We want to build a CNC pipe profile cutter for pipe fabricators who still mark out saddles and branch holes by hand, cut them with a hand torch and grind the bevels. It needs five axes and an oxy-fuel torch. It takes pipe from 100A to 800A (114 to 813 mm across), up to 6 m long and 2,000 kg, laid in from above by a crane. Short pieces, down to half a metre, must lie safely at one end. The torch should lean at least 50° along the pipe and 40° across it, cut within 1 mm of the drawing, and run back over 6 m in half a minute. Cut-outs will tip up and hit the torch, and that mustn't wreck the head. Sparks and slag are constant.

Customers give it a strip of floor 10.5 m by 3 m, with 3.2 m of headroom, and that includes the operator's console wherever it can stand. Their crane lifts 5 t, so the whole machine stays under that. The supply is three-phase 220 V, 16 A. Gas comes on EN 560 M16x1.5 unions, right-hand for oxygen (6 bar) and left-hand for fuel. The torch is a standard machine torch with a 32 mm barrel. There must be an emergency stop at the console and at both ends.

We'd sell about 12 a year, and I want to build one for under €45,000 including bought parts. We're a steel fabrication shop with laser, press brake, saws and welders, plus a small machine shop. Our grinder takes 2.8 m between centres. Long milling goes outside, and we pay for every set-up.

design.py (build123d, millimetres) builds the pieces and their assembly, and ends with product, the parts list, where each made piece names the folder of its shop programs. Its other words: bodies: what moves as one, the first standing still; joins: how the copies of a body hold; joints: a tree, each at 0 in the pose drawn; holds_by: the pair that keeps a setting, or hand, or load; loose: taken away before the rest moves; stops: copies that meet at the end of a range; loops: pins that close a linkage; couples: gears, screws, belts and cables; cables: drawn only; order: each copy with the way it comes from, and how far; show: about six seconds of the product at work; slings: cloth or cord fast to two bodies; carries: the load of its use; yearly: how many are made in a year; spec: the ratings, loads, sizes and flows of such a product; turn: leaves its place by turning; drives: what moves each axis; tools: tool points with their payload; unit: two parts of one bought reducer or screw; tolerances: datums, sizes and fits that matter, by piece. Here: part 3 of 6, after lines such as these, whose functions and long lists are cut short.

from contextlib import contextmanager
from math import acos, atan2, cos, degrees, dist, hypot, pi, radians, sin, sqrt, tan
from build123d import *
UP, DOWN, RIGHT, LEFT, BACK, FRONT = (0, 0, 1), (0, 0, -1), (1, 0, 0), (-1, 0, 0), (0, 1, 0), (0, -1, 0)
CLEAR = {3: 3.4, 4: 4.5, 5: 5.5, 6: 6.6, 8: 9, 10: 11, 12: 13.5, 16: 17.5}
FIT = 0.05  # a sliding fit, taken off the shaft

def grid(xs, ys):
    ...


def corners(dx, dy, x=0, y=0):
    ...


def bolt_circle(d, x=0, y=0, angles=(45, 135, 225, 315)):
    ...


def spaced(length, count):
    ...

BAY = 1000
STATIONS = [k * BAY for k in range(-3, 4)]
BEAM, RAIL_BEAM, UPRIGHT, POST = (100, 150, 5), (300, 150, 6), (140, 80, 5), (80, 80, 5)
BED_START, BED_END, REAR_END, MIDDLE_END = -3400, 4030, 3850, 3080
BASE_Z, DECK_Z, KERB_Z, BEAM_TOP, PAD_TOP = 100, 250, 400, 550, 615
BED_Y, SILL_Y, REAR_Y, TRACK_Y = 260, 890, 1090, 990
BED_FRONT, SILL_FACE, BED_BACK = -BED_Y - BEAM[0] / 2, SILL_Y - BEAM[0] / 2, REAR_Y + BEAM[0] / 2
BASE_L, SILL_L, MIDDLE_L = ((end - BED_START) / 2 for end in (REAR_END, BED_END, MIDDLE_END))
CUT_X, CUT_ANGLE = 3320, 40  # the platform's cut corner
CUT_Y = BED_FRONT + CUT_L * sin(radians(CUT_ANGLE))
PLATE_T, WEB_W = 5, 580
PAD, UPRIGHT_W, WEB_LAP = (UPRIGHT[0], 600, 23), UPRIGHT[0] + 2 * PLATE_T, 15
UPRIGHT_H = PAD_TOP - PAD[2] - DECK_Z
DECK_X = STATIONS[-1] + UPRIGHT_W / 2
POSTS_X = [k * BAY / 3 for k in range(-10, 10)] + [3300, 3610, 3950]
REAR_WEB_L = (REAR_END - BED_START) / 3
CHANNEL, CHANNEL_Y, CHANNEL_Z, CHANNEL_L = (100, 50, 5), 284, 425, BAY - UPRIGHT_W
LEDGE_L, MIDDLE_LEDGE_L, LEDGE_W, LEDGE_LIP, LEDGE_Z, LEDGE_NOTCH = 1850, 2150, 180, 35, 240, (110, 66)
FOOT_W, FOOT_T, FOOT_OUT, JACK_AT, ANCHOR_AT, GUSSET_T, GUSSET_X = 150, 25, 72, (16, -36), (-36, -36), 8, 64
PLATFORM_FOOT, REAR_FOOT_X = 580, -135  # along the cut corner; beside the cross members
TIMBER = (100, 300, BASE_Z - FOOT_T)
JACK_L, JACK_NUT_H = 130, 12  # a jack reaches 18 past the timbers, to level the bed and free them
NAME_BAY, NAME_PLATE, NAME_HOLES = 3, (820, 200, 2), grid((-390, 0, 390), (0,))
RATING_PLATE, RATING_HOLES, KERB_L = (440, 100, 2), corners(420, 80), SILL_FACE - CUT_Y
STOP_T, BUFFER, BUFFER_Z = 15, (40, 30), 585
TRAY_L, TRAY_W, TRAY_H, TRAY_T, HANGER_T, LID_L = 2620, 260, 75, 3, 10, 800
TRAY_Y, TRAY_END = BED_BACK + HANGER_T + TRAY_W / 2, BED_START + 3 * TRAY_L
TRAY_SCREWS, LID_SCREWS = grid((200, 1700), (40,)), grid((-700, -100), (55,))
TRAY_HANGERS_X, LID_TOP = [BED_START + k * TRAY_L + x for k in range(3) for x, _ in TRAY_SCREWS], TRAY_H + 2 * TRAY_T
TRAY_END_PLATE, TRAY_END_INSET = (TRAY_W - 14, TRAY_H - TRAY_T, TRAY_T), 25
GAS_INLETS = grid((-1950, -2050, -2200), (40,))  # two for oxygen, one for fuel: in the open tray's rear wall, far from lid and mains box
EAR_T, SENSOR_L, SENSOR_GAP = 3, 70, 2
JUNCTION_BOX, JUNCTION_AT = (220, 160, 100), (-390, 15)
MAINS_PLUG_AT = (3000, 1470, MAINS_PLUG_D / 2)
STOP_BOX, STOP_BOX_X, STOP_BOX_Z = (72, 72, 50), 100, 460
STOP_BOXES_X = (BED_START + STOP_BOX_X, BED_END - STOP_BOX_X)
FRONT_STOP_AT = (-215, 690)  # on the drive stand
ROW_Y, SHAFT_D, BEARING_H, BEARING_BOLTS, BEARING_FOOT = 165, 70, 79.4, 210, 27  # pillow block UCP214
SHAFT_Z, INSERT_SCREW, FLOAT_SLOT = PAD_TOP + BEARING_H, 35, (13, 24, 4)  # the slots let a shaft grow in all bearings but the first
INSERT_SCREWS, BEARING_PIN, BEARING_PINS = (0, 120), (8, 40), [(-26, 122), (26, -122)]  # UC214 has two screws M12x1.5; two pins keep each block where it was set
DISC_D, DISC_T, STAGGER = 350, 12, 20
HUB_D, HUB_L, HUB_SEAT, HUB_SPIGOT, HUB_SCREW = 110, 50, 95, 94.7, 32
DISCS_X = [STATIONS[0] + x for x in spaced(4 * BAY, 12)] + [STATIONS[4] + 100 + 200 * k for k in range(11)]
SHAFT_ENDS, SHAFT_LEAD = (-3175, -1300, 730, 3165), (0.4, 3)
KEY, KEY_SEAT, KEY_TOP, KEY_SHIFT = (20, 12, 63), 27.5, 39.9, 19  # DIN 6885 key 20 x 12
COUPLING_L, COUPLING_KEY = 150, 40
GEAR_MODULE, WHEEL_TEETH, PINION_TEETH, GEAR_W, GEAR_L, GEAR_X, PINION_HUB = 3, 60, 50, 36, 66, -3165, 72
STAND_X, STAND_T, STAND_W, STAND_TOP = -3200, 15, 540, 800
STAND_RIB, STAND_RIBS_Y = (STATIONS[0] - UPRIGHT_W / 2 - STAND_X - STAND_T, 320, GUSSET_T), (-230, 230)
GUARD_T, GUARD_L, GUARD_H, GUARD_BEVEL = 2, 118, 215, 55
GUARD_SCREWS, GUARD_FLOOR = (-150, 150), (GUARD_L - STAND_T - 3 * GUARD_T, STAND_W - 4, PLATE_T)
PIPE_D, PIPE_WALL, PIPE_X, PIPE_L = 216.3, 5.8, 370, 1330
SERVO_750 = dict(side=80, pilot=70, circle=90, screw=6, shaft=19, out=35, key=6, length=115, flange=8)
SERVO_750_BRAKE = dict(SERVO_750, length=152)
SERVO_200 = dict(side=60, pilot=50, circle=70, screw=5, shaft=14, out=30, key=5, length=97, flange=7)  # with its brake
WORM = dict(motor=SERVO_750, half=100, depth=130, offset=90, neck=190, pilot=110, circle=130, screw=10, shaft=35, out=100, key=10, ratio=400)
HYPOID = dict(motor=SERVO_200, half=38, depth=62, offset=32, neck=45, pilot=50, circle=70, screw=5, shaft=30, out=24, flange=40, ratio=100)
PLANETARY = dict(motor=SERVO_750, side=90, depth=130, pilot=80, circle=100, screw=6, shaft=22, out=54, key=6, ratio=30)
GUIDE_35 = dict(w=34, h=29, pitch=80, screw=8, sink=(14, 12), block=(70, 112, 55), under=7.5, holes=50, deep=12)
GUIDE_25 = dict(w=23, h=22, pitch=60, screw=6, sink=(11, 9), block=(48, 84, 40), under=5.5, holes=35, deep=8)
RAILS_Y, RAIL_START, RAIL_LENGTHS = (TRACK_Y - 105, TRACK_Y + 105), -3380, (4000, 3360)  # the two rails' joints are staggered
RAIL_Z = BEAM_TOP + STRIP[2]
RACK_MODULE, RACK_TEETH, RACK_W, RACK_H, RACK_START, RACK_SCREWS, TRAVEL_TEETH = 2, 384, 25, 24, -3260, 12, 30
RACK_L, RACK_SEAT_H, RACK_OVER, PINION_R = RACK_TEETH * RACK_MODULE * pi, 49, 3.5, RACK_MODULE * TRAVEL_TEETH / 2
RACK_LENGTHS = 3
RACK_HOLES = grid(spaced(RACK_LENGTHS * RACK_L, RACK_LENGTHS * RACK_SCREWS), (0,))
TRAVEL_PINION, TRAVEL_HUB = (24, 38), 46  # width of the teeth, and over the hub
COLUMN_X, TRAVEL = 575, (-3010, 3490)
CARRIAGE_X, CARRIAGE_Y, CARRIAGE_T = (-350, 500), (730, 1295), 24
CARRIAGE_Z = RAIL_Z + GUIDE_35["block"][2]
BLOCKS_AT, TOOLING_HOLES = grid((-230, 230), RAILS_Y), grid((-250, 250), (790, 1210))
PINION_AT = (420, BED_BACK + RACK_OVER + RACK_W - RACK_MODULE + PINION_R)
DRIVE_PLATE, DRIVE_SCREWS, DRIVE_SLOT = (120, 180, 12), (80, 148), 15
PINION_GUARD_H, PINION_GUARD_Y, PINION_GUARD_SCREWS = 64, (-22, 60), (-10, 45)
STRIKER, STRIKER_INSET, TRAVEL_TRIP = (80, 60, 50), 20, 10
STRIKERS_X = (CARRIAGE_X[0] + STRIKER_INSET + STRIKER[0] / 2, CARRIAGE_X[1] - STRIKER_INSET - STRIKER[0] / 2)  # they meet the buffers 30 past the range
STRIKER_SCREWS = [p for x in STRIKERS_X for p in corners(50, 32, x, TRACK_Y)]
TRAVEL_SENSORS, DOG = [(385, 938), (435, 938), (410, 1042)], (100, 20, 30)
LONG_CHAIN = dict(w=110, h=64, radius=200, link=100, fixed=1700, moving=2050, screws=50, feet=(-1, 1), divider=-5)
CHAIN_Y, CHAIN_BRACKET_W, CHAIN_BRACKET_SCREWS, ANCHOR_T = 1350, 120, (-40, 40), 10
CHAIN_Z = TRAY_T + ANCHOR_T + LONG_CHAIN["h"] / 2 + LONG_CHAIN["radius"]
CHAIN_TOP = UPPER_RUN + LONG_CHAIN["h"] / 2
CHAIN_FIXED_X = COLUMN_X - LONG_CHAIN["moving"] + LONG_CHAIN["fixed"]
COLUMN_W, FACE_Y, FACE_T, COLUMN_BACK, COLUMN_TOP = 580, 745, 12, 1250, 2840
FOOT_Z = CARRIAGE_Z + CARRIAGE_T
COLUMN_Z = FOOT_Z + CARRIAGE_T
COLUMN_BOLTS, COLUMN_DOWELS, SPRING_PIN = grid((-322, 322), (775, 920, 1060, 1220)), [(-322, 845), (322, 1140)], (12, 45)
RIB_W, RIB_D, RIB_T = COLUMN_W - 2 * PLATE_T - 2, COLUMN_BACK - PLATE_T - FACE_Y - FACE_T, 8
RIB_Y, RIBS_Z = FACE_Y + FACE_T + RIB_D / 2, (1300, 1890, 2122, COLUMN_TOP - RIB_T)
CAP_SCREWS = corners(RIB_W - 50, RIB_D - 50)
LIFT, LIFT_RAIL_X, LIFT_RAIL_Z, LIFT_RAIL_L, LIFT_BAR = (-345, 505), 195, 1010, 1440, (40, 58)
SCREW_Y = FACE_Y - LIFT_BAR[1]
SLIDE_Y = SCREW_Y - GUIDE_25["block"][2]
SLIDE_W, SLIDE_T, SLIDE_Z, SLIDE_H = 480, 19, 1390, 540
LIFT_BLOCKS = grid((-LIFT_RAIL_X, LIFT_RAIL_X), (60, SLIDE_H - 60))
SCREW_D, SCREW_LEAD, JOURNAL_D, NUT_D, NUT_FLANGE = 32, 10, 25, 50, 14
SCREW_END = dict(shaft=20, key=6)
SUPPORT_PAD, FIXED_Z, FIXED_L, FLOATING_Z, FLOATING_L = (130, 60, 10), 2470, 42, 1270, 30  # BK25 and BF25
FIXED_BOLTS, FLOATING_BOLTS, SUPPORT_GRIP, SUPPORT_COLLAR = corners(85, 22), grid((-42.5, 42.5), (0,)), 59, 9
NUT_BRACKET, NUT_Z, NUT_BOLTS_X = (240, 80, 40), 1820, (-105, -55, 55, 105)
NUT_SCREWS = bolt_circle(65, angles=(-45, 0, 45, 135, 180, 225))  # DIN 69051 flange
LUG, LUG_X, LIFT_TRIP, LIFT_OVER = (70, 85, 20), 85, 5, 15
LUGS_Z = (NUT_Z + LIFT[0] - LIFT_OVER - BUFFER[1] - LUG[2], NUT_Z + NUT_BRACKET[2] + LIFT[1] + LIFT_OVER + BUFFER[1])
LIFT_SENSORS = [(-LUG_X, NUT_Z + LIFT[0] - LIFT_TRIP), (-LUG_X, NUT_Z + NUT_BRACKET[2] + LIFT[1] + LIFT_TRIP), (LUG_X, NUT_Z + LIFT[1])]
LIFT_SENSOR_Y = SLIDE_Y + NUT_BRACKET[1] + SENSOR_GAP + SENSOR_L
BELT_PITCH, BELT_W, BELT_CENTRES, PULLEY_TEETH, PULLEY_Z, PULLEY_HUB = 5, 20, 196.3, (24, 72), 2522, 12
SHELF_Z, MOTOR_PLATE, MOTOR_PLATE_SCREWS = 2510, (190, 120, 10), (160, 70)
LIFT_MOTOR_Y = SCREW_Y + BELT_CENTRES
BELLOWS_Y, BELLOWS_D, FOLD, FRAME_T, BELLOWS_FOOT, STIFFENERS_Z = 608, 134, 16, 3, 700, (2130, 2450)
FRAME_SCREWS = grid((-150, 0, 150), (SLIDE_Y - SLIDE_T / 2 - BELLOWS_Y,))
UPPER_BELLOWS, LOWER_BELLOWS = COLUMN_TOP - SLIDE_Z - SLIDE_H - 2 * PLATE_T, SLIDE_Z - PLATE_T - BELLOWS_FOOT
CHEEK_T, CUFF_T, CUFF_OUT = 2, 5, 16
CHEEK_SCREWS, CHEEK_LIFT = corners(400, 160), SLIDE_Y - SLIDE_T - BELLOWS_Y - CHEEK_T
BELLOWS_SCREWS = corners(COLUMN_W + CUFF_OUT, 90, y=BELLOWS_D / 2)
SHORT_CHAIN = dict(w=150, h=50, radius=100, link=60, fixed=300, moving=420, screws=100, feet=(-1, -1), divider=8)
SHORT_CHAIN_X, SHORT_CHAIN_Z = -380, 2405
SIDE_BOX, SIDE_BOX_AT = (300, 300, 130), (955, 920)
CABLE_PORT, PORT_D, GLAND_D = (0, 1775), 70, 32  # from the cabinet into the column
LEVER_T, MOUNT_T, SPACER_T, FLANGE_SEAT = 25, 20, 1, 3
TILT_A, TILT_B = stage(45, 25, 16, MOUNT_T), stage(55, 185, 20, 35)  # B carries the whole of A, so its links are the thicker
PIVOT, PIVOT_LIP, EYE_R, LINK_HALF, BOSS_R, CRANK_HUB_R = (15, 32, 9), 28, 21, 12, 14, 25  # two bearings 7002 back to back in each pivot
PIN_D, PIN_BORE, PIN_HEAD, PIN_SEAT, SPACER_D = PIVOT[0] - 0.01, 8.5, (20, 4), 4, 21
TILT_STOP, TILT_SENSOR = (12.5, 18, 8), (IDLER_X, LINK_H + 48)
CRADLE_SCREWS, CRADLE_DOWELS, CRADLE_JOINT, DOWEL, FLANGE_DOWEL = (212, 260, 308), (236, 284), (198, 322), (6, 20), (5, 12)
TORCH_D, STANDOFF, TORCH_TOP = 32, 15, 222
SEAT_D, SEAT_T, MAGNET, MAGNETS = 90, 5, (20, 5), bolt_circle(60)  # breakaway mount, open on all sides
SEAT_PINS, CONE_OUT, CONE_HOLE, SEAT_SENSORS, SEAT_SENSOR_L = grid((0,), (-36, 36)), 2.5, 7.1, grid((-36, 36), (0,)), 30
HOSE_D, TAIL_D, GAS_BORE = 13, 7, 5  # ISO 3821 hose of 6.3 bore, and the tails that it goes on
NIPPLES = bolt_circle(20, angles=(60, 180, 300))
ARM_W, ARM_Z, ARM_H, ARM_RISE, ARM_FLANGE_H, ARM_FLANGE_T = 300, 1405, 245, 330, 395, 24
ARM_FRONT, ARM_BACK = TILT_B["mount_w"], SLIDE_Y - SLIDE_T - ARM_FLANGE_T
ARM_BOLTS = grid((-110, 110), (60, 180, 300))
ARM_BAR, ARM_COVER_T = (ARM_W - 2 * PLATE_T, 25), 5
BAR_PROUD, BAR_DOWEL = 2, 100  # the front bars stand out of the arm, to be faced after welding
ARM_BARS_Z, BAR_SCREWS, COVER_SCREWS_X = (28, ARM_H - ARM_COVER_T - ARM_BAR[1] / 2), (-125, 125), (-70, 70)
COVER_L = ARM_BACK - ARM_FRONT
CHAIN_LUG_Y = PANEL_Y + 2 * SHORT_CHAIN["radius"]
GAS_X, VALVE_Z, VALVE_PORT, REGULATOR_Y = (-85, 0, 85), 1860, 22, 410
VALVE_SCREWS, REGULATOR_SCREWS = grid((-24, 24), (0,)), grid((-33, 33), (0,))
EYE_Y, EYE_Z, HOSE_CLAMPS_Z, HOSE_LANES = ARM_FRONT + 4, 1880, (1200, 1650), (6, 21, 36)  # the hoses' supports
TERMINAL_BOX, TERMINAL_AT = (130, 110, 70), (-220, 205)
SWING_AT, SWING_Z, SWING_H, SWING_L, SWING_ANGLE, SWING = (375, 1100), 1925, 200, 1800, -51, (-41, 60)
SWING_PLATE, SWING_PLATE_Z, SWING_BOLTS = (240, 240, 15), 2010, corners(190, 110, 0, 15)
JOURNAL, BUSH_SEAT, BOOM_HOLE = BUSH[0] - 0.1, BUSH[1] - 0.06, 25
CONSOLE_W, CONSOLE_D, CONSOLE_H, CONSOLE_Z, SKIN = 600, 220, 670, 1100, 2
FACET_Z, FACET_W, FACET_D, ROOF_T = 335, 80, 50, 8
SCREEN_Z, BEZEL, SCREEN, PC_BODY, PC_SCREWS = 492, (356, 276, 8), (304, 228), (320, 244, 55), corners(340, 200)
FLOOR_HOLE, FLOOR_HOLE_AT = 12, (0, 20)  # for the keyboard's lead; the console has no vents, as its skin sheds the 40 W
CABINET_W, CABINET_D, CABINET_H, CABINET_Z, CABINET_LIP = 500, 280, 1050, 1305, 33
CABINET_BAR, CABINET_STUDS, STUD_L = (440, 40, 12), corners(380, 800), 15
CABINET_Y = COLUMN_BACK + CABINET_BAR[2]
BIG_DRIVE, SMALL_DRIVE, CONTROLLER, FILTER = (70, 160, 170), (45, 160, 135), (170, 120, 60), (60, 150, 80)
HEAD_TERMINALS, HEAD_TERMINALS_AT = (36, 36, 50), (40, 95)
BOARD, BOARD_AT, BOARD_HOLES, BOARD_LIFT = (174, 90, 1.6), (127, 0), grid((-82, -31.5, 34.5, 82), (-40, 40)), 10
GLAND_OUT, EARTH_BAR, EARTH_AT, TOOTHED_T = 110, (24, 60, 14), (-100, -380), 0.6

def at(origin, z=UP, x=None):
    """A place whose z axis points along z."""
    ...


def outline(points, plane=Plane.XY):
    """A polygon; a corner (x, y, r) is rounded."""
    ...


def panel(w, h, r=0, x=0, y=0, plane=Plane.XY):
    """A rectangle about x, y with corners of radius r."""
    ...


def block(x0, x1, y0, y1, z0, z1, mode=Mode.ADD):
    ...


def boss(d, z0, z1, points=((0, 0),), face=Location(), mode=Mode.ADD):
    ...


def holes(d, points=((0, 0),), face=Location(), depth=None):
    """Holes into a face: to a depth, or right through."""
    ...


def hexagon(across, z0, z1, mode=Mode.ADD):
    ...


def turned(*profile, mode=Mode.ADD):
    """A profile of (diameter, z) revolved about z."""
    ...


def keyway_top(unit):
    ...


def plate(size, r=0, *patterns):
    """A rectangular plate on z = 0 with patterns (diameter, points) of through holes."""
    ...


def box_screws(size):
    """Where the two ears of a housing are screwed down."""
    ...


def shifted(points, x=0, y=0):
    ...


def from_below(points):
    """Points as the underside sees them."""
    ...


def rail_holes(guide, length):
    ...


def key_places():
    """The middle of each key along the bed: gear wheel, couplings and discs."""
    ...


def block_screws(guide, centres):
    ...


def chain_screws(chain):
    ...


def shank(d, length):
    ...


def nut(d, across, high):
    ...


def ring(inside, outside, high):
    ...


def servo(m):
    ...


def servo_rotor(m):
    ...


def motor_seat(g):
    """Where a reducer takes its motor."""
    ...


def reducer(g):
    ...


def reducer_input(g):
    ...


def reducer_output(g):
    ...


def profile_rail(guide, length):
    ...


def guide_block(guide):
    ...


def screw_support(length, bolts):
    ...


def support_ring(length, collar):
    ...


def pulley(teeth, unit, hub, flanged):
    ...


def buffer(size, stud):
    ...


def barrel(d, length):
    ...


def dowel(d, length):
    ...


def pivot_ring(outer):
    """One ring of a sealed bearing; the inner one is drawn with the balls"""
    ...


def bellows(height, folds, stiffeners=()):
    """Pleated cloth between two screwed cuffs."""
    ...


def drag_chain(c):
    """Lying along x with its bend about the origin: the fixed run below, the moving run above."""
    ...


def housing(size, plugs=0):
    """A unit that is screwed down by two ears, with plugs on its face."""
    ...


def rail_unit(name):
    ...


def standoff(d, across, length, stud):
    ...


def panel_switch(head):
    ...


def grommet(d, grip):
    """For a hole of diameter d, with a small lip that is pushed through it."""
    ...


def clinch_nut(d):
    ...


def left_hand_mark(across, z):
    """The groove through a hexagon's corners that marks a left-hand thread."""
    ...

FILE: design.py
def make_solenoid_valve():
    with BuildPart() as part:
        extrude(panel(62, 24, 4), EAR_T)
        block(-16, 16, -24, 24, 0, 34)
        boss(14, -28, 40, face=at((0, 0, VALVE_PORT), BACK))
        boss(TAIL_D, -48, 0, face=at((0, 0, VALVE_PORT), BACK))
        boss(32, 34, 78)  # coil
        block(-11, 11, -34, 0, 48, 70)  # plug
        holes(GAS_BORE, face=at((0, 0, VALVE_PORT), BACK))
        holes(10, face=at((0, 40, VALVE_PORT), BACK), depth=10)
        holes(CLEAR[5], VALVE_SCREWS)
    return part.part


def make_flashback_arrester():
    with BuildPart() as part:
        shank(10, 8)
        hexagon(19, 0, 8)
        boss(21, 8, 36)
        boss(TAIL_D, 36, 54)
        holes(GAS_BORE)
    return part.part


def make_fuel_arrester():
    with BuildPart() as part:
        add(make_flashback_arrester())
        left_hand_mark(19, 4)
    return part.part


def make_gas_regulator():
    with BuildPart() as part:
        extrude(panel(78, 24, 4), EAR_T)
        turned((0, 0), (50, 0), (50, 50), (26, 75), (12, 75), (12, 88), (42, 88), (42, 108, 5), (0, 108))
        boss(TAIL_D, -44, 44, face=at((0, 0, VALVE_PORT), BACK))
        boss(12, -41, 0, face=at((0, 0, 42), BACK))
        boss(10, 42, 100, [(0, -34)])
        boss(56, 24, 48, face=at((0, 0, 120), FRONT))  # gauge
        holes(GAS_BORE, face=at((0, 0, VALVE_PORT), BACK))
        holes(CLEAR[5], REGULATOR_SCREWS)
    return part.part


def make_fuel_regulator():
    return make_gas_regulator()


def make_cutting_torch():
    head, seat = TORCH_TOP - 13, STANDOFF + 34
    with BuildPart() as part:
        turned((0, STANDOFF), (8, STANDOFF), (15, seat), (24, seat), (24, seat + 14), (TORCH_D, seat + 18), (TORCH_D, head - 26), (38, head - 24), (38, head), (0, head))
        boss(TAIL_D, head, TORCH_TOP, NIPPLES)
        for way in (LEFT, FRONT):
            boss(7, 0, 30, face=at((0, 0, head - 12), way))
            boss(20, 30, 38, face=at((0, 0, head - 12), way))  # needle valves
        boss(GAS_BORE, seat + 22, TORCH_TOP, NIPPLES, mode=Mode.SUBTRACT)
        boss(26, seat + 20, seat + 26, mode=Mode.SUBTRACT)
        holes(3)  # the nozzle's cutting and preheat bores as one
    return part.part


def make_sample_pipe():
    with BuildPart() as part:
        boss(PIPE_D, 0, PIPE_L)
        holes(PIPE_D - 2 * PIPE_WALL)
        for z, angle, d in ((360, 140, 115), (690, 140, 115), (985, 175, 100), (PIPE_L + 25, 170, 180)):
            holes(d, face=Rot(0, 0, angle) * at((PIPE_D, 0, z), RIGHT), depth=None if angle < 175 else PIPE_D)
    return part.part


def make_jack_nut():
    return nut(24, 36, JACK_NUT_H)


def make_rubber_buffer():
    return buffer(BUFFER, 8)


def make_travel_rail():
    return profile_rail(GUIDE_35, RAIL_LENGTHS[0])


def make_short_travel_rail():
    return profile_rail(GUIDE_35, RAIL_LENGTHS[1])


def make_travel_block():
    return guide_block(GUIDE_35)


def make_clinch_nut_m5():
    return clinch_nut(5)


def make_gas_inlet_nut():
    return nut(16, 22, 8)


def make_junction_box():
    return housing(JUNCTION_BOX)


def make_bearing_washer():
    return ring(21, 37, 3)


def make_worm_reducer():
    return reducer(WORM)


def make_worm_reducer_input():
    return reducer_input(WORM)


def make_worm_reducer_output():
    return reducer_output(WORM)


def make_servo_motor_750_w():
    return servo(SERVO_750)


def make_servo_motor_750_w_rotor():
    return servo_rotor(SERVO_750)


def make_slot_washer():
    return ring(8.4, 16, 1.6)


def make_planetary_reducer():
    return reducer(PLANETARY)


def make_planetary_reducer_input():
    return reducer_input(PLANETARY)


def make_planetary_reducer_output():
    return reducer_output(PLANETARY)


def make_proximity_switch():
    return barrel(12, SENSOR_L)


def make_switch_nut():
    return nut(12, 17, 4)


def make_travel_drag_chain():
    return drag_chain(LONG_CHAIN)


def make_carriage_terminal_box():
    return housing(SIDE_BOX)


def make_lift_rail():
    return profile_rail(GUIDE_25, LIFT_RAIL_L)


def make_lift_block():
    return guide_block(GUIDE_25)


def make_fixed_screw_support():
    return screw_support(FIXED_L, FIXED_BOLTS)


def make_fixed_screw_support_ring():
    return support_ring(FIXED_L, SUPPORT_COLLAR)


def make_floating_screw_support():
    return screw_support(FLOATING_L, FLOATING_BOLTS)


def make_floating_screw_support_ring():
    return support_ring(FLOATING_L, 0)


def make_bearing_lock_nut():
    return nut(JOURNAL_D, 36, 18)


def make_screw_pulley():
    return pulley(PULLEY_TEETH[1], SCREW_END, 44, False)


def make_brake_servo_motor_750_w():
    return servo(SERVO_750_BRAKE)


def make_brake_servo_motor_750_w_rotor():
    return servo_rotor(SERVO_750_BRAKE)


def make_motor_pulley():
    return pulley(PULLEY_TEETH[0], SERVO_750, 36, True)


def make_upper_bellows():
    return bellows(UPPER_BELLOWS, 46, [z - COLUMN_TOP + UPPER_BELLOWS for z in STIFFENERS_Z])


def make_lower_bellows():
    return bellows(LOWER_BELLOWS, 42)


def make_cheek_standoff():
    return standoff(5, 8, CHEEK_LIFT, 8)


def make_pivot_bearing_outer_ring():
    return pivot_ring(True)


def make_pivot_bearing_inner_ring():
    return pivot_ring(False)


def make_tilt_reducer():
    return reducer(HYPOID)


def make_tilt_reducer_input():
    return reducer_input(HYPOID)


def make_tilt_reducer_output():
    return reducer_output(HYPOID)


def make_servo_motor_200_w():
    return servo(SERVO_200)


def make_servo_motor_200_w_rotor():
    return servo_rotor(SERVO_200)


def make_tilt_buffer():
    return ring(*TILT_STOP)


def make_pivot_spacer():
    return ring(PIVOT[0] + 0.1, SPACER_D, SPACER_T)


def make_bearing_spacer():
    return ring(PIVOT[0] + 0.1, SPACER_D, TILT_A["link"] - 2 * PIVOT[2])


def make_main_bearing_spacer():
    return ring(PIVOT[0] + 0.1, SPACER_D, TILT_B["link"] - 2 * PIVOT[2])


def make_dowel_pin():
    return dowel(*DOWEL)


def make_diamond_pin():
    """The second of a pair: its free half is relieved toward the first, so that it only sets the angle. It is turned into line and set with retaining compound."""
    d, length = DOWEL
    with BuildPart() as part:
        add(dowel(d - 0.02, length))
        for side in (-1, 1):
            extrude(outline([(-d / 2, side), (0, 0.4 * d * side), (d / 2, side), (d / 2, d * side), (-d / 2, d * side)], Plane.XY.offset(length / 2)), length, mode=Mode.SUBTRACT)
    return part.part


def make_flange_dowel_pin():
    return dowel(*FLANGE_DOWEL)


def make_magnet():
    return barrel(*MAGNET)


def make_breakaway_switch():
    return barrel(5, SEAT_SENSOR_L)


def make_breakaway_switch_nut():
    return nut(5, 7, 2.5)


def make_hose_grommet():
    return grommet(PORT_D, RIB_T)


def make_gland_nut():
    return nut(GLAND_D, 38, 6)


def make_terminal_box():
    return housing(TERMINAL_BOX)


def make_lift_drag_chain():
    return drag_chain(SHORT_CHAIN)


def make_clinch_nut_m4():
    return clinch_nut(4)


def make_toothed_washer():
    return ring(5.3, 10, TOOTHED_T)


def make_earth_nut():
    return nut(5, 8, 4.7)


def make_port_grommet():
    return grommet(PORT_D, PLATE_T + CABINET_BAR[2] + SKIN)


def make_chassis_standoff():
    return standoff(8, 13, STUD_L, 12)


def make_servo_drive_750_w():
    return housing(BIG_DRIVE, 4)


def make_servo_drive_200_w():
    return housing(SMALL_DRIVE, 4)


def make_motion_controller():
    return housing(CONTROLLER, 3)


def make_mains_filter():
    return housing(FILTER)


def make_head_terminal_block():
    return housing(HEAD_TERMINALS)


def make_earth_bar():
    return housing(EARTH_BAR)


def make_interface_relay():
    return rail_unit("Interface relay")


def make_circuit_breaker():
    return rail_unit("Circuit breaker")


def make_contactor():
    return rail_unit("Contactor")


def make_safety_relay():
    return rail_unit("Safety relay")


def make_power_supply():
    return rail_unit("Power supply")


def make_fuse_terminals():
    return rail_unit("Fuse terminals")


def make_terminal_strip():
    return rail_unit("Terminal strip")


def make_board_standoff():
    return standoff(3, 5.5, BOARD_LIFT, 5)


def make_main_switch():
    return panel_switch("lever")


def make_swing_washer():
    return ring(13, 24, 2.5)


def make_boom_grommet():
    return grommet(BOOM_HOLE, POST[2])


def make_roof_grommet():
    return grommet(BOOM_HOLE, ROOF_T)


def make_floor_grommet():
    return grommet(FLOOR_HOLE, SKIN)


def make_release_button():
    return panel_switch("flush")


def make_touch_screen():
    return plate((*SCREEN, 3))


def make_black_button():
    return panel_switch("flush")


def make_button_nut():
    return ring(22, 28, 6)


def make_green_button():
    return panel_switch("flush")


def make_red_button():
    return panel_switch("flush")


def make_selector_switch():
    return panel_switch("lever")


def make_emergency_stop_button():
    return panel_switch("mushroom")


# ---------------------------------------------------------------- where each copy stands, and the order of assembly

places, bodies, joins, open_steps = {}, {"bed": []}, [], [[]]
order = open_steps[0]


def copy(piece, body, spots):
    """Names and places copies of a piece on a body."""
    known = places.setdefault(piece, [])
    spots = spots if isinstance(spots, list) else [spots]
    names = [f"{piece}-{len(known) + k + 1}" for k in range(len(spots))]
    known.extend(spots)
    bodies.setdefault(body, []).extend(names)
    return names


def axis_of(place):
    return [round(v, 6) for v in place.z_axis.direction]

def step(names, way, travel, then=(), **more):
    """then: further moves outward, for what comes in round a corner."""
    way = axis_of(way) if isinstance(way, Location) else list(way)
    route = {"path": [[travel * v for v in way], *then]} if then else {"from": way, "travel": travel}
    open_steps[-1].append({"put": list(names), **route, **more})


def put(piece, body, spots, way=UP, travel=100, then=(), **joined):
    """One step of assembly; weld=[copies], press=[copies] and so on join each new copy to those."""
    names = copy(piece, body, spots)
    step(names, way, travel, then)
    joins.extend([name, other, how] for how, others in joined.items() for name in names for other in others)
    return names


def screws(piece, body, face, points=((0, 0),), then=()):
    """Screws whose heads bear on a face."""
    return put(piece, body, [face * Pos(x, y) for x, y in points], face, int(piece.split(",")[0].rpartition("x")[2]) + 10, then)


@contextmanager
def group(name, way=UP, travel=300, then=()):
    """What is built aside, and then put in as one."""
    open_steps.append([])
    yield
    steps = open_steps.pop()
    open_steps[-1].append({"group": name, "steps": steps})
    step(["@" + name], way, travel, then)


def along(x, y, z, angle=0):
    """A beam whose -y face starts at x, y, and whose underside lies at z."""
    return Pos(x, y, z + BEAM[1] / 2) * Rot(0, 0, angle) * Pos(0, BEAM[0] / 2)


def under(lengths, length, x, reach=0):
    """Those lengths of a long beam that lie at x."""
    return [name for k, name in enumerate(lengths) if BED_START + k * length <= x + reach and x - reach < BED_START + (k + 1) * length]


def fit_drive(name, motor, gearbox, g, frame, output, face, turn, plugs=0):
    """A reducer with its motor; turn sets the output's key, and plugs turns the motor on its seat."""
    seat, m = face * motor_seat(g) * Rot(0, 0, plugs), g["motor"]
    back, rotor_body = seat * Rot(180, 0, 0), f"{name} rotor"
    with group(f"{name} drive", face * Rot(180, 0, 0), 150):
        box = copy(gearbox, frame, face) + copy(f"{gearbox} input", rotor_body, seat) + copy(f"{gearbox} output", output, face * Rot(0, 0, turn))
        step(box, UP, 100)
        unit = copy(motor, frame, seat) + copy(f"{motor} rotor", rotor_body, seat)
        step(unit, back, 60)
        screws({5: "Cap screw M5x16, thread lock", 6: "Cap screw M6x16"}[m["screw"]], frame, back * Pos(0, 0, m["flange"]), bolt_circle(m["circle"]))
    return dict(by=unit, box=box, seat=seat, frame=frame)


def fit_sensors(body, face, points, out, then=()):
    """Inductive switches screwed through a face and locked on it; their heads stand so far beyond it."""
    put("Proximity switch", body, [face * Pos(x, y, -out) for x, y in points], face, SENSOR_L + 10, then)
    put("Switch nut", body, [face * Pos(x, y) for x, y in points], face, SENSOR_L, then)


def fit_through(piece, nut_piece, body, face, points, wall, then=()):
    """Glands or buttons, put through a wall and held by a nut behind it."""
    put(piece, body, [face * Pos(x, y) for x, y in points], face, 60)
    put(nut_piece, body, [face * Pos(x, y, -wall) * Rot(180, 0, 0) for x, y in points], face * Rot(180, 0, 0), 50, then)


def fit_housing(piece, body, size, face, points=((0, 0),)):
    put(piece, body, [face * Pos(x, y) for x, y in points], face, 310)
    screws("Button screw M5x8", body, face * Pos(0, 0, EAR_T), [p for spot in points for p in shifted(box_screws(size), *spot)])


def fit_over_slots(piece, body, face, points):
    put("Slot washer", body, [face * Pos(x, y) for x, y in points], face, 20)
    screws(piece, body, face * Pos(0, 0, 1.6), points)


def fit_clinch_nuts(d, body, sheet, face, points, wall):
    """Nuts pressed in from behind a sheet whose outside is the face."""
    put(f"Clinch nut M{d}", body, [face * Pos(x, y, -wall) * Rot(180, 0, 0) for x, y in points], face * Rot(180, 0, 0), 10, press=sheet)


def fit_earth(body, face, sheet=None, then=()):
    """A ring lug on bare metal: under a screw in plate, or on a pressed-in stud in sheet."""
    if sheet:
        put("Earth stud", body, face * Pos(0, 0, -SKIN), face * Rot(180, 0, 0), 15, press=sheet)
    put("Earth lug", body, face, face, 15, then)
    put("Toothed washer", body, face * Pos(0, 0, 1), face, 15, then)
    put("Earth nut" if sheet else "Button screw M5x8", body, face * Pos(0, 0, 1 + TOOTHED_T), face, 15, then)


def fit_foot(piece, place, beams):
    pad = put(piece, "bed", place, DOWN, weld=beams)
    put("Foot gusset", "bed", [place * at((x + GUSSET_T / 2, 0, FOOT_T), LEFT, FRONT) for x in (-GUSSET_X, GUSSET_X)], place * at((0, 0, 0), FRONT), weld=pad + beams[:1])
    return place * Pos(*JACK_AT)


def weld_bed():
    """The bed is one MAG weldment. It is straightened and stress-relieved; then its seats are milled in one set-up and tapped."""
    front = put("Base beam", "bed", along(BED_START, BED_FRONT, BASE_Z))
    front += put("Front beam", "bed", along(BED_START + BASE_L, BED_FRONT, BASE_Z), weld=front)
    end = put("Bed end plate", "bed", at((BED_START, (BED_FRONT + BED_BACK) / 2, BASE_Z + BEAM[1] / 2), LEFT), LEFT, weld=front[:1])
    middle, sill, rear = [], [], []
    for row, piece, y, length in ((middle, "Middle beam", BED_Y, MIDDLE_L), (sill, "Sill beam", SILL_Y, SILL_L), (rear, "Base beam", REAR_Y, BASE_L)):
        for k in range(2):
            row += put(piece, "bed", along(BED_START + k * length, y - BEAM[0] / 2, BASE_Z), weld=row or end)
    corner = put("Corner beam", "bed", along(CUT_X, BED_FRONT, BASE_Z, CUT_ANGLE), weld=front[1:])
    nose = put("End beam", "bed", along(BED_END, CUT_Y, BASE_Z, 90), weld=corner + sill[1:])
    put("Sill cap", "bed", at((BED_END, SILL_Y, BASE_Z + BEAM[1] / 2), RIGHT), RIGHT, weld=sill[1:])
    posts = {round(x): put("Beam post", "bed", at((x, SILL_Y, DECK_Z), LEFT, UP), weld=under(sill, SILL_L, x)) for x in POSTS_X}
    rear_webs = [put("Rear web", "bed", at((BED_START + x, BED_BACK - 15, (DECK_Z + KERB_Z) / 2), FRONT), weld=under(rear, BASE_L, BED_START + x, 100))[0] for x in spaced(3 * REAR_WEB_L, 3)]
    track = []
    for k in range(2):
        track += put("Rail beam", "bed", Pos(BED_START + k * SILL_L, TRACK_Y, (KERB_Z + BEAM_TOP) / 2), weld=track + rear_webs[k:k + 2] + [p[0] for x, p in posts.items() if (x - BED_START) // SILL_L == k])
    put("Stop plate", "bed", at((BED_START - STOP_T, TRACK_Y, KERB_Z), RIGHT), LEFT, weld=track[:1])
    put("Stop plate", "bed", at((BED_END, TRACK_Y, KERB_Z), RIGHT), RIGHT, weld=track[1:])
    jacks, webs = [fit_foot("Front foot", Pos(CUT_X, BED_FRONT, TIMBER[2]) * Rot(0, 0, CUT_ANGLE) * Pos(PLATFORM_FOOT, 0), corner)], []
    for x in STATIONS:
        a, b, c = under(front, BASE_L, x), under(middle, MIDDLE_L, x), under(sill, SILL_L, x)
        put("Short cross member", "bed", along(x + BEAM[0] / 2, BED_FRONT + BEAM[0], BASE_Z, 90), weld=a + b)
        cross = put("Long cross member", "bed", along(x + BEAM[0] / 2, -BED_FRONT, BASE_Z, 90), DOWN, 200, weld=b + c)
        legs = [put("Upright post", "bed", at((x, y, DECK_Z), BACK, UP), weld=base)[0] for y, base in ((-BED_Y, a), (BED_Y, b))]
        put("Tie beam", "bed", along(x + BEAM[0] / 2, BED_Y + UPRIGHT[1] / 2, DECK_Z, 90), RIGHT, 150, weld=legs[1:] + posts[x] + cross)
        webs.append([put("Upright web", "bed", at((x + way[0] * UPRIGHT[0] / 2, 0, DECK_Z + (UPRIGHT_H + WEB_LAP) / 2), way), way, weld=legs)[0] for way in (LEFT, RIGHT)])
        put("Bearing pad", "bed", Pos(x, 0, PAD_TOP - PAD[2]), weld=legs + webs[-1])
        jacks.append(fit_foot("Front foot", Pos(x, BED_FRONT, TIMBER[2]), a))
        jacks.append(fit_foot("Rear foot", Pos(x + REAR_FOOT_X, SILL_FACE, TIMBER[2]), c + under(rear, BASE_L, x + REAR_FOOT_X)))
    for k, x in enumerate(x + BAY / 2 for x in STATIONS[:-1]):
        put("Name plate member" if k == NAME_BAY else "Side member", "bed", at((x, -CHANNEL_Y, CHANNEL_Z), BACK), FRONT, weld=[webs[k][1], webs[k + 1][0]])
        put("Side member", "bed", at((x, CHANNEL_Y, CHANNEL_Z), FRONT), BACK, weld=[webs[k][1], webs[k + 1][0]])
        put("Ledge gusset", "bed", at((x - GUSSET_T / 2, BED_FRONT, LEDGE_Z - PLATE_T), RIGHT, FRONT), FRONT, weld=under(front, BASE_L, x))
    for k, (piece, x) in enumerate(zip(("Ledge", "Middle ledge", "Ledge"), STATIONS[1::2])):
        put(piece, "bed", Pos(x, BED_FRONT, LEDGE_Z), FRONT, 200, weld=under(front, BASE_L, x, 500) + [f"Ledge gusset-{2 * k + n}" for n in (1, 2)])
    deck = put("Deck plate", "bed", Pos(DECK_X, 0, DECK_Z), UP, 400, weld=front[1:] + corner + nose)
    kerb = put("Long kerb", "bed", along(DECK_X, CUT_Y, DECK_Z + PLATE_T), UP, 400, weld=deck)
    put("End kerb", "bed", along(BED_END, CUT_Y, DECK_Z + PLATE_T, 90), RIGHT, 200, weld=deck + kerb)
    for x, y in grid([RAIL_START + x for x in spaced(sum(RAIL_LENGTHS), 4)], RAILS_Y):
        put("Rail strip", "bed", Pos(x, y, BEAM_TOP), weld=under(track, SILL_L, x))
    for k in range(RACK_LENGTHS):
        put("Rack seat", "bed", Pos(RACK_START + k * RACK_L, BED_BACK + RACK_W / 2, RAIL_Z - RACK_SEAT_H), BACK, weld=under(track, SILL_L, RACK_START + (k + 0.5) * RACK_L, 500))
    for (x, y), end_of_travel in zip(TRAVEL_SENSORS[1:], (TRAVEL[0] - TRAVEL_TRIP - DOG[0] / 2, TRAVEL[1] + TRAVEL_TRIP + DOG[0] / 2)):
        put("Switch dog", "bed", Pos(end_of_travel + x, y, BEAM_TOP), weld=under(track, SILL_L, end_of_travel))
    for x in TRAY_HANGERS_X:
        put("Tray hanger", "bed", at((x, BED_BACK + HANGER_T, 120), FRONT), BACK, weld=under(rear, BASE_L, x))
    bearer = put("Short cross member", "bed", along(STAND_X + (STAND_T + BEAM[0]) / 2, BED_FRONT + BEAM[0], BASE_Z, 90), DOWN, 200, weld=front[:1] + middle[:1])
    stand = put("Drive stand", "bed", STAND, weld=bearer)
    put("Stand rib", "bed", [at((STAND_X + STAND_T + STAND_RIB[0] / 2, y + GUSSET_T / 2, STAND_TOP - GUARD_H - STAND_RIB[1] / 2), FRONT) for y in STAND_RIBS_Y], UP, 550, weld=stand + webs[0][:1])
    put("Guard floor", "bed", Pos(STAND_X + STAND_T + GUARD_FLOOR[0] / 2, 0, STAND_TOP - GUARD_H), weld=stand)
    return jacks


def fit_bed():
    timbers = put("Timber block", "bed", [Pos(x + dx, y) for x in STATIONS[::3] for dx, y in ((0, BED_FRONT + 90), (REAR_FOOT_X, SILL_FACE + 90))])
    with group("bed weldment"):
        jacks = weld_bed()
    feet = [name for k in (0, 3, 6) for name in (f"Front foot-{k + 2}", f"Rear foot-{k + 1}")]
    joins.extend([pad, timber, "rests"] for pad, timber in zip(feet, timbers))
    for k, place in enumerate(jacks):
        standing = k > 0 and k % 2 == 0 and f"Rear foot-{k // 2}" not in feet  # the rear jacks between the timbers stand on the floor
        with group(f"jack screw {k + 1}", UP, 600):
            put(f"Hex bolt M24x{JACK_L}", "bed", place * Pos(0, 0, JACK_L - TIMBER[2] if standing else JACK_L + 1))
            put("Jack nut", "bed", place * Pos(0, 0, FOOT_T), DOWN, JACK_L)
    rating_plate = at((BED_END, CUT_Y + KERB_L / 2, DECK_Z + PLATE_T + BEAM[1] / 2), RIGHT)
    put("Rating plate", "bed", rating_plate, RIGHT)
    screws("Button screw M5x8", "bed", rating_plate * Pos(0, 0, RATING_PLATE[2]), RATING_HOLES)
    name_plate = at((STATIONS[NAME_BAY] + BAY / 2, -CHANNEL_Y, CHANNEL_Z), FRONT)
    put("Name plate", "bed", name_plate, FRONT)
    screws("Button screw M5x8", "bed", name_plate * Pos(0, 0, NAME_PLATE[2]), NAME_HOLES)
    for x, way in ((BED_START, RIGHT), (BED_END, LEFT)):
        put("Rubber buffer", "bed", at((x, TRACK_Y, BUFFER_Z), way), way, 30)
    put("Travel rail", "bed", [Pos(RAIL_START + x, y, RAIL_Z) for x, y in zip((0, RAIL_LENGTHS[1]), RAILS_Y)])
    put("Short travel rail", "bed", [Pos(RAIL_START + x, y, RAIL_Z) for x, y in zip((RAIL_LENGTHS[0], 0), RAILS_Y)])
    screws("Cap screw M8x30", "bed", Pos(RAIL_START, 0, RAIL_Z + GUIDE_35["h"] - GUIDE_35["sink"][1]), grid(rail_holes(GUIDE_35, sum(RAIL_LENGTHS)), RAILS_Y))
    put("Travel block", "carriage", [COLUMN * Pos(x, y, RAIL_Z) for x, y in BLOCKS_AT], RIGHT, 3900)
    seat = Pos(RACK_START, BED_BACK + RACK_W / 2, RAIL_Z)
    put("Rack", "bed", seat * Pos(0, RACK_OVER))
    screws("Cap screw M6x25", "bed", seat * Pos(0, 0, RACK_H - 7), RACK_HOLES)
    put("Floor tray", "bed", Pos(BED_START, TRAY_Y), BACK, 300)
    with group("middle tray", BACK):
        tray = put("Floor tray", "bed", Pos(BED_START + TRAY_L, TRAY_Y))
        put("Chain anchor", "bed", Pos(CHAIN_FIXED_X, CHAIN_Y, TRAY_T), weld=tray)
    side, lid_screws = at((TRAY_END, TRAY_Y + TRAY_W / 2, 0), BACK), [(x, -z) for x, z in LID_SCREWS]
    with group("end tray", BACK):
        tray = put("Floor tray", "bed", Pos(TRAY_END - TRAY_L, TRAY_Y))
        put("Tray end", "bed", at((TRAY_END - TRAY_END_INSET, TRAY_Y, TRAY_T + TRAY_END_PLATE[1] / 2), RIGHT), weld=tray)
        fit_clinch_nuts(5, "bed", tray, side, lid_screws, TRAY_T)
        fit_through("Gas inlet", "Gas inlet nut", "bed", side, from_below(GAS_INLETS[:2]), TRAY_T)
        fit_through("Fuel inlet", "Gas inlet nut", "bed", side, from_below(GAS_INLETS[2:]), TRAY_T)
    screws("Button screw M8x12", "bed", at((0, BED_BACK + HANGER_T + TRAY_T, TRAY_SCREWS[0][1]), BACK), grid(TRAY_HANGERS_X, (0,)))
    with group("tray lid"):
        lid = put("Tray lid", "bed", Pos(TRAY_END, TRAY_Y))
        fit_clinch_nuts(5, "bed", lid, Pos(TRAY_END, TRAY_Y, LID_TOP) * Pos(*JUNCTION_AT), box_screws(JUNCTION_BOX), TRAY_T)
    screws("Button screw M5x8", "bed", side * Pos(0, 0, TRAY_T), lid_screws)
    fit_housing("Junction box", "bed", JUNCTION_BOX, Pos(TRAY_END, TRAY_Y, LID_TOP), [JUNCTION_AT])
    fit_earth("bed", EARTHS["bed"])
    put("Mains plug", "bed", at(MAINS_PLUG_AT, LEFT))
    for x in STOP_BOXES_X:
        fit_housing("Emergency stop station", "bed", STOP_BOX, at((x, BED_BACK, STOP_BOX_Z), BACK, UP))
    fit_housing("Emergency stop station", "bed", STOP_BOX, at((STAND_X, *FRONT_STOP_AT), LEFT))


def fit_rollers(body, y, stagger):
    """One row: bearings, keys, discs and couplings are threaded on from the platform end."""
    level = lambda x: at((x, y, SHAFT_Z), RIGHT)
    keyed = lambda x: level(x) * Rot(0, 0, 90 + 180 / WHEEL_TEETH)
    radial = lambda x, r, angle=0: keyed(x) * Rot(0, 0, angle) * at((r, 0, 0), RIGHT)
    key = lambda x: put("Shaft key", body, keyed(x) * Pos(KEY_SEAT, 0), radial(x, 0), 20)
    blocks = []
    with group(body):
        for piece, start, end in zip(("Drive shaft", "Middle shaft", "End shaft"), SHAFT_ENDS, SHAFT_ENDS[1:]):
            with group(f"{body}, {piece.lower()}", RIGHT, 100):
                put(piece, body, keyed(start))
                key(min(x for x in key_places() if x > start))
            for x in sorted(x for x in STATIONS + DISCS_X if start < x < end):
                if x in STATIONS:
                    blocks += copy("Pillow block", "bed", level(x))
                    step(blocks[-1:] + copy("Pillow block insert", body, keyed(x)), RIGHT, end - x + 60)
                    continue
                key(x + KEY_SHIFT)
                with group(f"{body}, disc {DISCS_X.index(x) + 1}", RIGHT, end - x + 60):
                    hub = put("Disc hub", body, keyed(x + stagger - DISC_T / 2))
                    put("Roller disc", body, keyed(x + stagger - DISC_T / 2), LEFT, 30, weld=hub)
            if end < SHAFT_ENDS[-1]:
                key(end - COUPLING_KEY)
                put("Shaft coupling", body, keyed(end - COUPLING_L / 2), RIGHT, 100)
        put("Roller wheel", body, keyed(GEAR_X), LEFT, 100)
        on_keys = [x + stagger - DISC_T / 2 + HUB_SCREW for x in DISCS_X] + [x + side * COUPLING_KEY for x in SHAFT_ENDS[1:3] for side in (-1, 1)] + [GEAR_X + (GEAR_W + GEAR_L) / 2]
        put("Set screw M10x16, thread lock", body, [radial(x, KEY_SEAT + KEY[1] + 16) for x in on_keys], radial(0, 0), 25)
        for angle in INSERT_SCREWS:
            put("Bearing set screw", body, radial(STATIONS[0] + INSERT_SCREW, (SHAFT_D - FIT) / 2 + 12, angle), radial(0, 0, angle), 20)
        put("Bearing peg screw", body, [radial(x + INSERT_SCREW, SHAFT_D / 2 - FLOAT_SLOT[2] + 0.5 + 16) for x in STATIONS[1:]], radial(0, 0), 20)
    bolts = grid(STATIONS, (y - BEARING_BOLTS / 2, y + BEARING_BOLTS / 2))
    put("Bearing washer", "bed", [Pos(u, v, PAD_TOP + BEARING_FOOT) for u, v in bolts])
    screws("Hex bolt M20x50", "bed", Pos(0, 0, PAD_TOP + BEARING_FOOT + 3), bolts)
    return blocks


def pin_bearings(blocks, y):
    """The row is shifted in its blocks' slots until its wheel runs freely on the pinion, lined up, and then drilled through foot and pad."""
    for k, x in enumerate(STATIONS):
        put("Bearing spring pin", "bed", [Pos(u, v, PAD_TOP + BEARING_FOOT - BEARING_PIN[1]) for u, v in shifted(BEARING_PINS, x, y)], UP, 50, press=[blocks[k], f"Bearing pad-{k + 1}"])


def fit_roller_drive():
    face = at((STAND_X, 0, SHAFT_Z), RIGHT)
    drive = fit_drive("roller", "Servo motor 750 W", "Worm reducer", WORM, "bed", "roller pinion", face * Rot(0, 0, -90), 90)
    screws("Cap screw M10x30", "bed", face * Pos(0, 0, STAND_T), bolt_circle(WORM["circle"]))
    put("Roller pinion", "roller pinion", at((GEAR_X, 0, SHAFT_Z), RIGHT), RIGHT, 80)
    screws("Set screw M10x16, thread lock", "roller pinion", at((GEAR_X + (GEAR_W + GEAR_L) / 2, keyway_top(WORM) - 0.3 + 16, SHAFT_Z), BACK))
    return drive


def fit_guard():
    with group("gear guard"):
        hood = put("Gear guard", "bed", STAND)
        put("Guard face", "bed", STAND * Pos(0, 0, GUARD_L - GUARD_T), RIGHT, 20, weld=hood)
    screws("Button screw M5x10", "bed", Pos(STAND_X + STAND_T / 2, 0, STAND_TOP + GUARD_T), grid((0,), GUARD_SCREWS))


def fit_carriage():
    top, seat = COLUMN * Pos(0, 0, FOOT_Z), COLUMN * at((*PINION_AT, CARRIAGE_Z), DOWN)
    pitch = pi * RACK_MODULE
    turn = 90 - degrees(((RACK_START + pitch / 2 - COLUMN_X - PINION_AT[0]) % pitch) / PINION_R)
    pinion = COLUMN * Pos(*PINION_AT, RAIL_Z + 1) * Rot(0, 0, -turn)
    with group("carriage"):
        put("Carriage plate", "carriage", COLUMN * Pos(0, 0, CARRIAGE_Z))
        put("Striker", "carriage", [COLUMN * Pos(x, TRACK_Y, CARRIAGE_Z - STRIKER[2]) for x in STRIKERS_X], DOWN)
        screws("Cap screw M8x25", "carriage", top * Pos(0, 0, -9), STRIKER_SCREWS)
        put("Travel motor plate", "carriage", seat, DOWN)
        fit_over_slots("Cap screw M8x35", "carriage", top, corners(*DRIVE_SCREWS, *PINION_AT))
        drive = fit_drive("travel", "Servo motor 750 W", "Planetary reducer", PLANETARY, "carriage", "travel pinion", seat * Rot(0, 0, 180), turn - 180)
        screws("Cap screw M6x25", "carriage", seat * Pos(0, 0, DRIVE_PLATE[2]), bolt_circle(PLANETARY["circle"]))
        put("Travel pinion", "travel pinion", pinion, DOWN, 50)
        screws("Set screw M5x10, thread lock", "travel pinion", pinion * at((keyway_top(PLANETARY) - 0.3 + 10, 0, sum(TRAVEL_PINION) / 2), RIGHT))
        put("Pinion guard", "carriage", COLUMN * Pos(*PINION_AT, CARRIAGE_Z - PINION_GUARD_H), DOWN)
        for way in (LEFT, RIGHT):
            side = at((way[0] * (DRIVE_PLATE[0] / 2 + GUARD_T), 0, -DRIVE_PLATE[2] / 2), way)
            screws("Button screw M5x10", "carriage", COLUMN * Pos(*PINION_AT, CARRIAGE_Z) * side, grid(PINION_GUARD_SCREWS, (0,)))
    screws("Cap screw M8x25", "carriage", top * Pos(0, 0, -9), block_screws(GUIDE_35, BLOCKS_AT))
    fit_sensors("carriage", top, TRAVEL_SENSORS, FOOT_Z - BEAM_TOP - DOG[2] - SENSOR_GAP)
    put("Travel drag chain", "bed", at((COLUMN_X - LONG_CHAIN["moving"], CHAIN_Y, CHAIN_Z), FRONT))
    screws("Cap screw M6x16", "bed", Pos(CHAIN_FIXED_X, CHAIN_Y, TRAY_T + ANCHOR_T + 8), chain_screws(LONG_CHAIN))
    put("Chain bracket", "carriage", COLUMN * Pos(0, CARRIAGE_Y[1], CHAIN_TOP), BACK, 150)
    screws("Cap screw M8x20", "carriage", COLUMN * at((0, CARRIAGE_Y[1] + RIB_T, FOOT_Z - CARRIAGE_T / 2), BACK), grid(CHAIN_BRACKET_SCREWS, (0,)))
    screws("Cap screw M6x16", "carriage", COLUMN * at((0, CHAIN_Y, CHAIN_TOP - 8), DOWN), chain_screws(LONG_CHAIN))
    return drive


def fit_column():
    on = lambda x, z, y=FACE_Y: COLUMN * at((x, y, z), FRONT)
    with group("column weldment"):
        base = put("Column foot", "carriage", COLUMN * Pos(0, 0, FOOT_Z))
        shell = put("Column shell", "carriage", COLUMN * Pos(0, FACE_Y + FACE_T, COLUMN_Z), weld=base)
        ribs = put("Column rib", "carriage", [COLUMN * Pos(0, RIB_Y, z) for z in RIBS_Z], FRONT, 550, weld=shell)
        shelf = put("Motor shelf", "carriage", COLUMN * Pos(0, RIB_Y, SHELF_Z - RIB_T), FRONT, 550, weld=shell)
        face = put("Column face", "carriage", on(0, COLUMN_Z, FACE_Y + FACE_T), FRONT, weld=base + shell + shelf + ribs[-1:])
        put("Lift rail bar", "carriage", [COLUMN * at((x, FACE_Y, LIFT_RAIL_Z), FRONT, UP) for x in (-LIFT_RAIL_X, LIFT_RAIL_X)], FRONT, weld=face)
        put("Fixed support pad", "carriage", on(0, FIXED_Z), FRONT, weld=face)
        put("Floating support pad", "carriage", on(0, FLOATING_Z), FRONT, weld=face)
        put("Buffer lug", "carriage", [COLUMN * Pos(LUG_X, FACE_Y - LUG[1] / 2, z) for z in LUGS_Z], FRONT, weld=face)
        put("Bellows end plate", "carriage", [COLUMN * Pos(0, (FACE_Y + BELLOWS_Y) / 2, z - PLATE_T) for z in (BELLOWS_FOOT, COLUMN_TOP)], FRONT, weld=face)
        put("Cabinet bar", "carriage", [on(0, CABINET_Z + z, CABINET_Y) for x, z in CABINET_STUDS if x > 0], BACK, weld=shell)
        put("Chain lug", "carriage", [on(SHORT_CHAIN_X, z, CHAIN_LUG_Y + RIB_T) for z in (SHORT_CHAIN_Z - SHORT_CHAIN["fixed"], *HOSE_CLAMPS_Z)], LEFT, weld=shell)
        put("Swing pad", "carriage", COLUMN * at((COLUMN_W / 2, SWING_AT[1], SWING_PLATE_Z), RIGHT), RIGHT, weld=shell)
    screws("Cap screw M16x45", "carriage", COLUMN * Pos(0, 0, COLUMN_Z), COLUMN_BOLTS)
    put("Spring pin", "carriage", [COLUMN * Pos(x, y, COLUMN_Z - SPRING_PIN[1]) for x, y in COLUMN_DOWELS], UP, 55, press=base + ["Carriage plate-1"])  # once the column is squared to the bed
    for z, way in ((LUGS_Z[0] + LUG[2], UP), (LUGS_Z[1], DOWN)):
        put("Rubber buffer", "carriage", COLUMN * at((LUG_X, SCREW_Y, z), way), way, 20)
    fit_earth("carriage", EARTHS["column"])
    fit_housing("Carriage terminal box", "carriage", SIDE_BOX, COLUMN * at((COLUMN_W / 2, 0, 0), RIGHT), [SIDE_BOX_AT])
    put("Proximity switch", "carriage", [on(x, z, LIFT_SENSOR_Y) for x, z in LIFT_SENSORS], FRONT)
    put("Switch nut", "carriage", [on(x, z) for x, z in LIFT_SENSORS], FRONT)
    for x in (-LIFT_RAIL_X, LIFT_RAIL_X):
        rail = COLUMN * at((x, SCREW_Y, LIFT_RAIL_Z), FRONT, UP)
        put("Lift rail", "carriage", rail, FRONT, 150)
        screws("Cap screw M6x25", "carriage", rail * Pos(0, 0, GUIDE_25["h"] - GUIDE_25["sink"][1]), grid(rail_holes(GUIDE_25, LIFT_RAIL_L), (0,)))
        for height in (SLIDE_Z + z - LIFT_RAIL_Z for u, z in LIFT_BLOCKS if u == x):
            put("Lift block", "slide", rail * Pos(height, 0), UP, LIFT_RAIL_L - height + 60)


def fit_lift_drive():
    screw = lambda z: COLUMN * Pos(0, SCREW_Y, z)
    seat = COLUMN * Pos(0, LIFT_MOTOR_Y, SHELF_Z)
    with group("ball screw", FRONT, 200):
        step(copy("Ball screw", "lift screw", screw(FIXED_Z)) + copy("Ball nut", "slide", screw(NUT_Z)), UP, 100)
        put("Nut bracket", "slide", screw(NUT_Z + NUT_BRACKET[2]) * Rot(0, 180, 0), UP, 800)
        screws("Cap screw M8x25", "slide", screw(NUT_Z - NUT_FLANGE) * Rot(180, 0, 0), NUT_SCREWS)
        for piece, z, way in (("Fixed screw support", FIXED_Z, UP), ("Floating screw support", FLOATING_Z, DOWN)):
            unit = copy(piece, "carriage", screw(z) * Rot(180, 0, 0)) + copy(f"{piece} ring", "lift screw", screw(z) * Rot(180, 0, 0))
            step(unit, way, 130)
        joins.append([unit[1], "Ball screw-1", "press"])  # a k5 journal, drawn size on size
        put("Bearing lock nut", "lift screw", screw(FIXED_Z + FIXED_L / 2 + SUPPORT_COLLAR))
        put("Screw pulley", "lift screw", screw(PULLEY_Z), UP, 50)
        screws("Set screw M5x10, thread lock", "lift screw", screw(PULLEY_Z + PULLEY_HUB / 2) * at((keyway_top(SCREW_END) - 0.3 + 10, 0, 0), RIGHT))
    for z, bolts in ((FIXED_Z, FIXED_BOLTS), (FLOATING_Z, FLOATING_BOLTS)):
        screws("Cap screw M10x70", "carriage", COLUMN * at((0, FACE_Y - SUPPORT_PAD[2] - SUPPORT_GRIP, z), FRONT), bolts)
    with group("lift motor", UP, 550):
        put("Lift motor plate", "carriage", seat)
        motor = copy("Brake servo motor 750 W", "carriage", seat) + copy("Brake servo motor 750 W rotor", "lift rotor", seat)
        step(motor, DOWN, 60)
        screws("Cap screw M6x16", "carriage", seat * at((0, 0, -SERVO_750["flange"]), DOWN), bolt_circle(SERVO_750["circle"]))
        put("Motor pulley", "lift rotor", seat * Pos(0, 0, PULLEY_Z - SHELF_Z), UP, 50)
        screws("Set screw M5x10, thread lock", "lift rotor", seat * at((keyway_top(SERVO_750) - 0.3 + 10, 0, PULLEY_Z - SHELF_Z + PULLEY_HUB / 2), RIGHT))
    step(copy("Lift belt", "carriage", screw(PULLEY_Z + PULLEY_HUB + 1)), UP, 50, in_place="threaded")  # through the window in the column's face
    fit_over_slots("Cap screw M8x20", "carriage", seat * Pos(0, 0, MOTOR_PLATE[2]), corners(*MOTOR_PLATE_SCREWS))
    put("Column cap", "carriage", COLUMN * Pos(0, RIB_Y, COLUMN_TOP))
    screws("Button screw M5x10", "carriage", COLUMN * Pos(0, RIB_Y, COLUMN_TOP + FRAME_T), CAP_SCREWS)
    return dict(by=motor, seat=seat, frame="carriage")


def fit_slide():
    front = COLUMN * at((0, SLIDE_Y - SLIDE_T, SLIDE_Z), FRONT)
    level = lambda z: COLUMN * Pos(0, BELLOWS_Y, z)
    below, top = lambda z: level(z) * Rot(0, 180, 0), SLIDE_Z + SLIDE_H
    put("Slide plate", "slide", front * Pos(0, 0, -SLIDE_T), FRONT)
    screws("Cap screw M6x25", "slide", front, block_screws(GUIDE_25, LIFT_BLOCKS))
    screws("Cap screw M10x35", "slide", front, grid(NUT_BOLTS_X, (NUT_Z + NUT_BRACKET[2] / 2 - SLIDE_Z,)))
    for face in (level(top), below(SLIDE_Z)):
        put("Bellows frame", "slide", face, FRONT, 200)
        screws("Button screw M5x10", "slide", face * Pos(0, 0, PLATE_T), FRAME_SCREWS)
    put("Upper bellows", "carriage", level(top + PLATE_T), FRONT, 200)
    put("Lower bellows", "carriage", level(BELLOWS_FOOT), FRONT, 200)
    for body, face in (("carriage", below(COLUMN_TOP - PLATE_T)), ("slide", level(top + PLATE_T)), ("slide", below(SLIDE_Z - PLATE_T)), ("carriage", level(BELLOWS_FOOT))):
        screws("Button screw M4x10", body, face * Pos(0, 0, CUFF_T), BELLOWS_SCREWS)
    root = COLUMN * at((0, ARM_BACK, ARM_Z), FRONT)
    with group("arm weldment", FRONT, 100):
        flange = put("Arm flange", "slide", root * Pos(0, 0, -ARM_FLANGE_T))
        floor = put("Arm floor", "slide", COLUMN * Pos(0, (ARM_FRONT + BAR_PROUD + ARM_BACK) / 2, ARM_Z + 4), FRONT, weld=flange)
        sides = put("Arm side", "slide", [COLUMN * at((x, ARM_FRONT, ARM_Z), RIGHT) for x in (-ARM_W / 2, ARM_W / 2 - PLATE_T)], FRONT, 450, weld=flange + floor)
        put("Arm bar", "slide", root * Pos(0, ARM_BARS_Z[1]), UP, 200, weld=sides + flange)
        put("Arm bar", "slide", [root * Pos(0, z, COVER_L - ARM_BAR[1]) for z in ARM_BARS_Z], FRONT, weld=sides)
    screws("Cap screw M12x40", "slide", root, ARM_BOLTS)
    put("Cheek standoff", "slide", [front * Pos(x, y + SLIDE_H / 2) for x, y in CHEEK_SCREWS], FRONT, 30)
    put("Slide cheek", "slide", level(SLIDE_Z + SLIDE_H / 2), RIGHT, 200)
    put("Slide cheek", "slide", below(SLIDE_Z + SLIDE_H / 2), LEFT, 200)
    screws("Button screw M5x10", "slide", front * Pos(0, SLIDE_H / 2, CHEEK_LIFT + CHEEK_T), CHEEK_SCREWS)


def layer(module, w, u=0, v=0):
    """A link of a tilt linkage, by its rear face and its first pivot."""
    return module * at((u, w, v), FRONT)


def sized(piece, t):
    """The piece that suits an eye of thickness t."""
    return f"Main {piece.lower()}" if t == TILT_B["link"] else piece
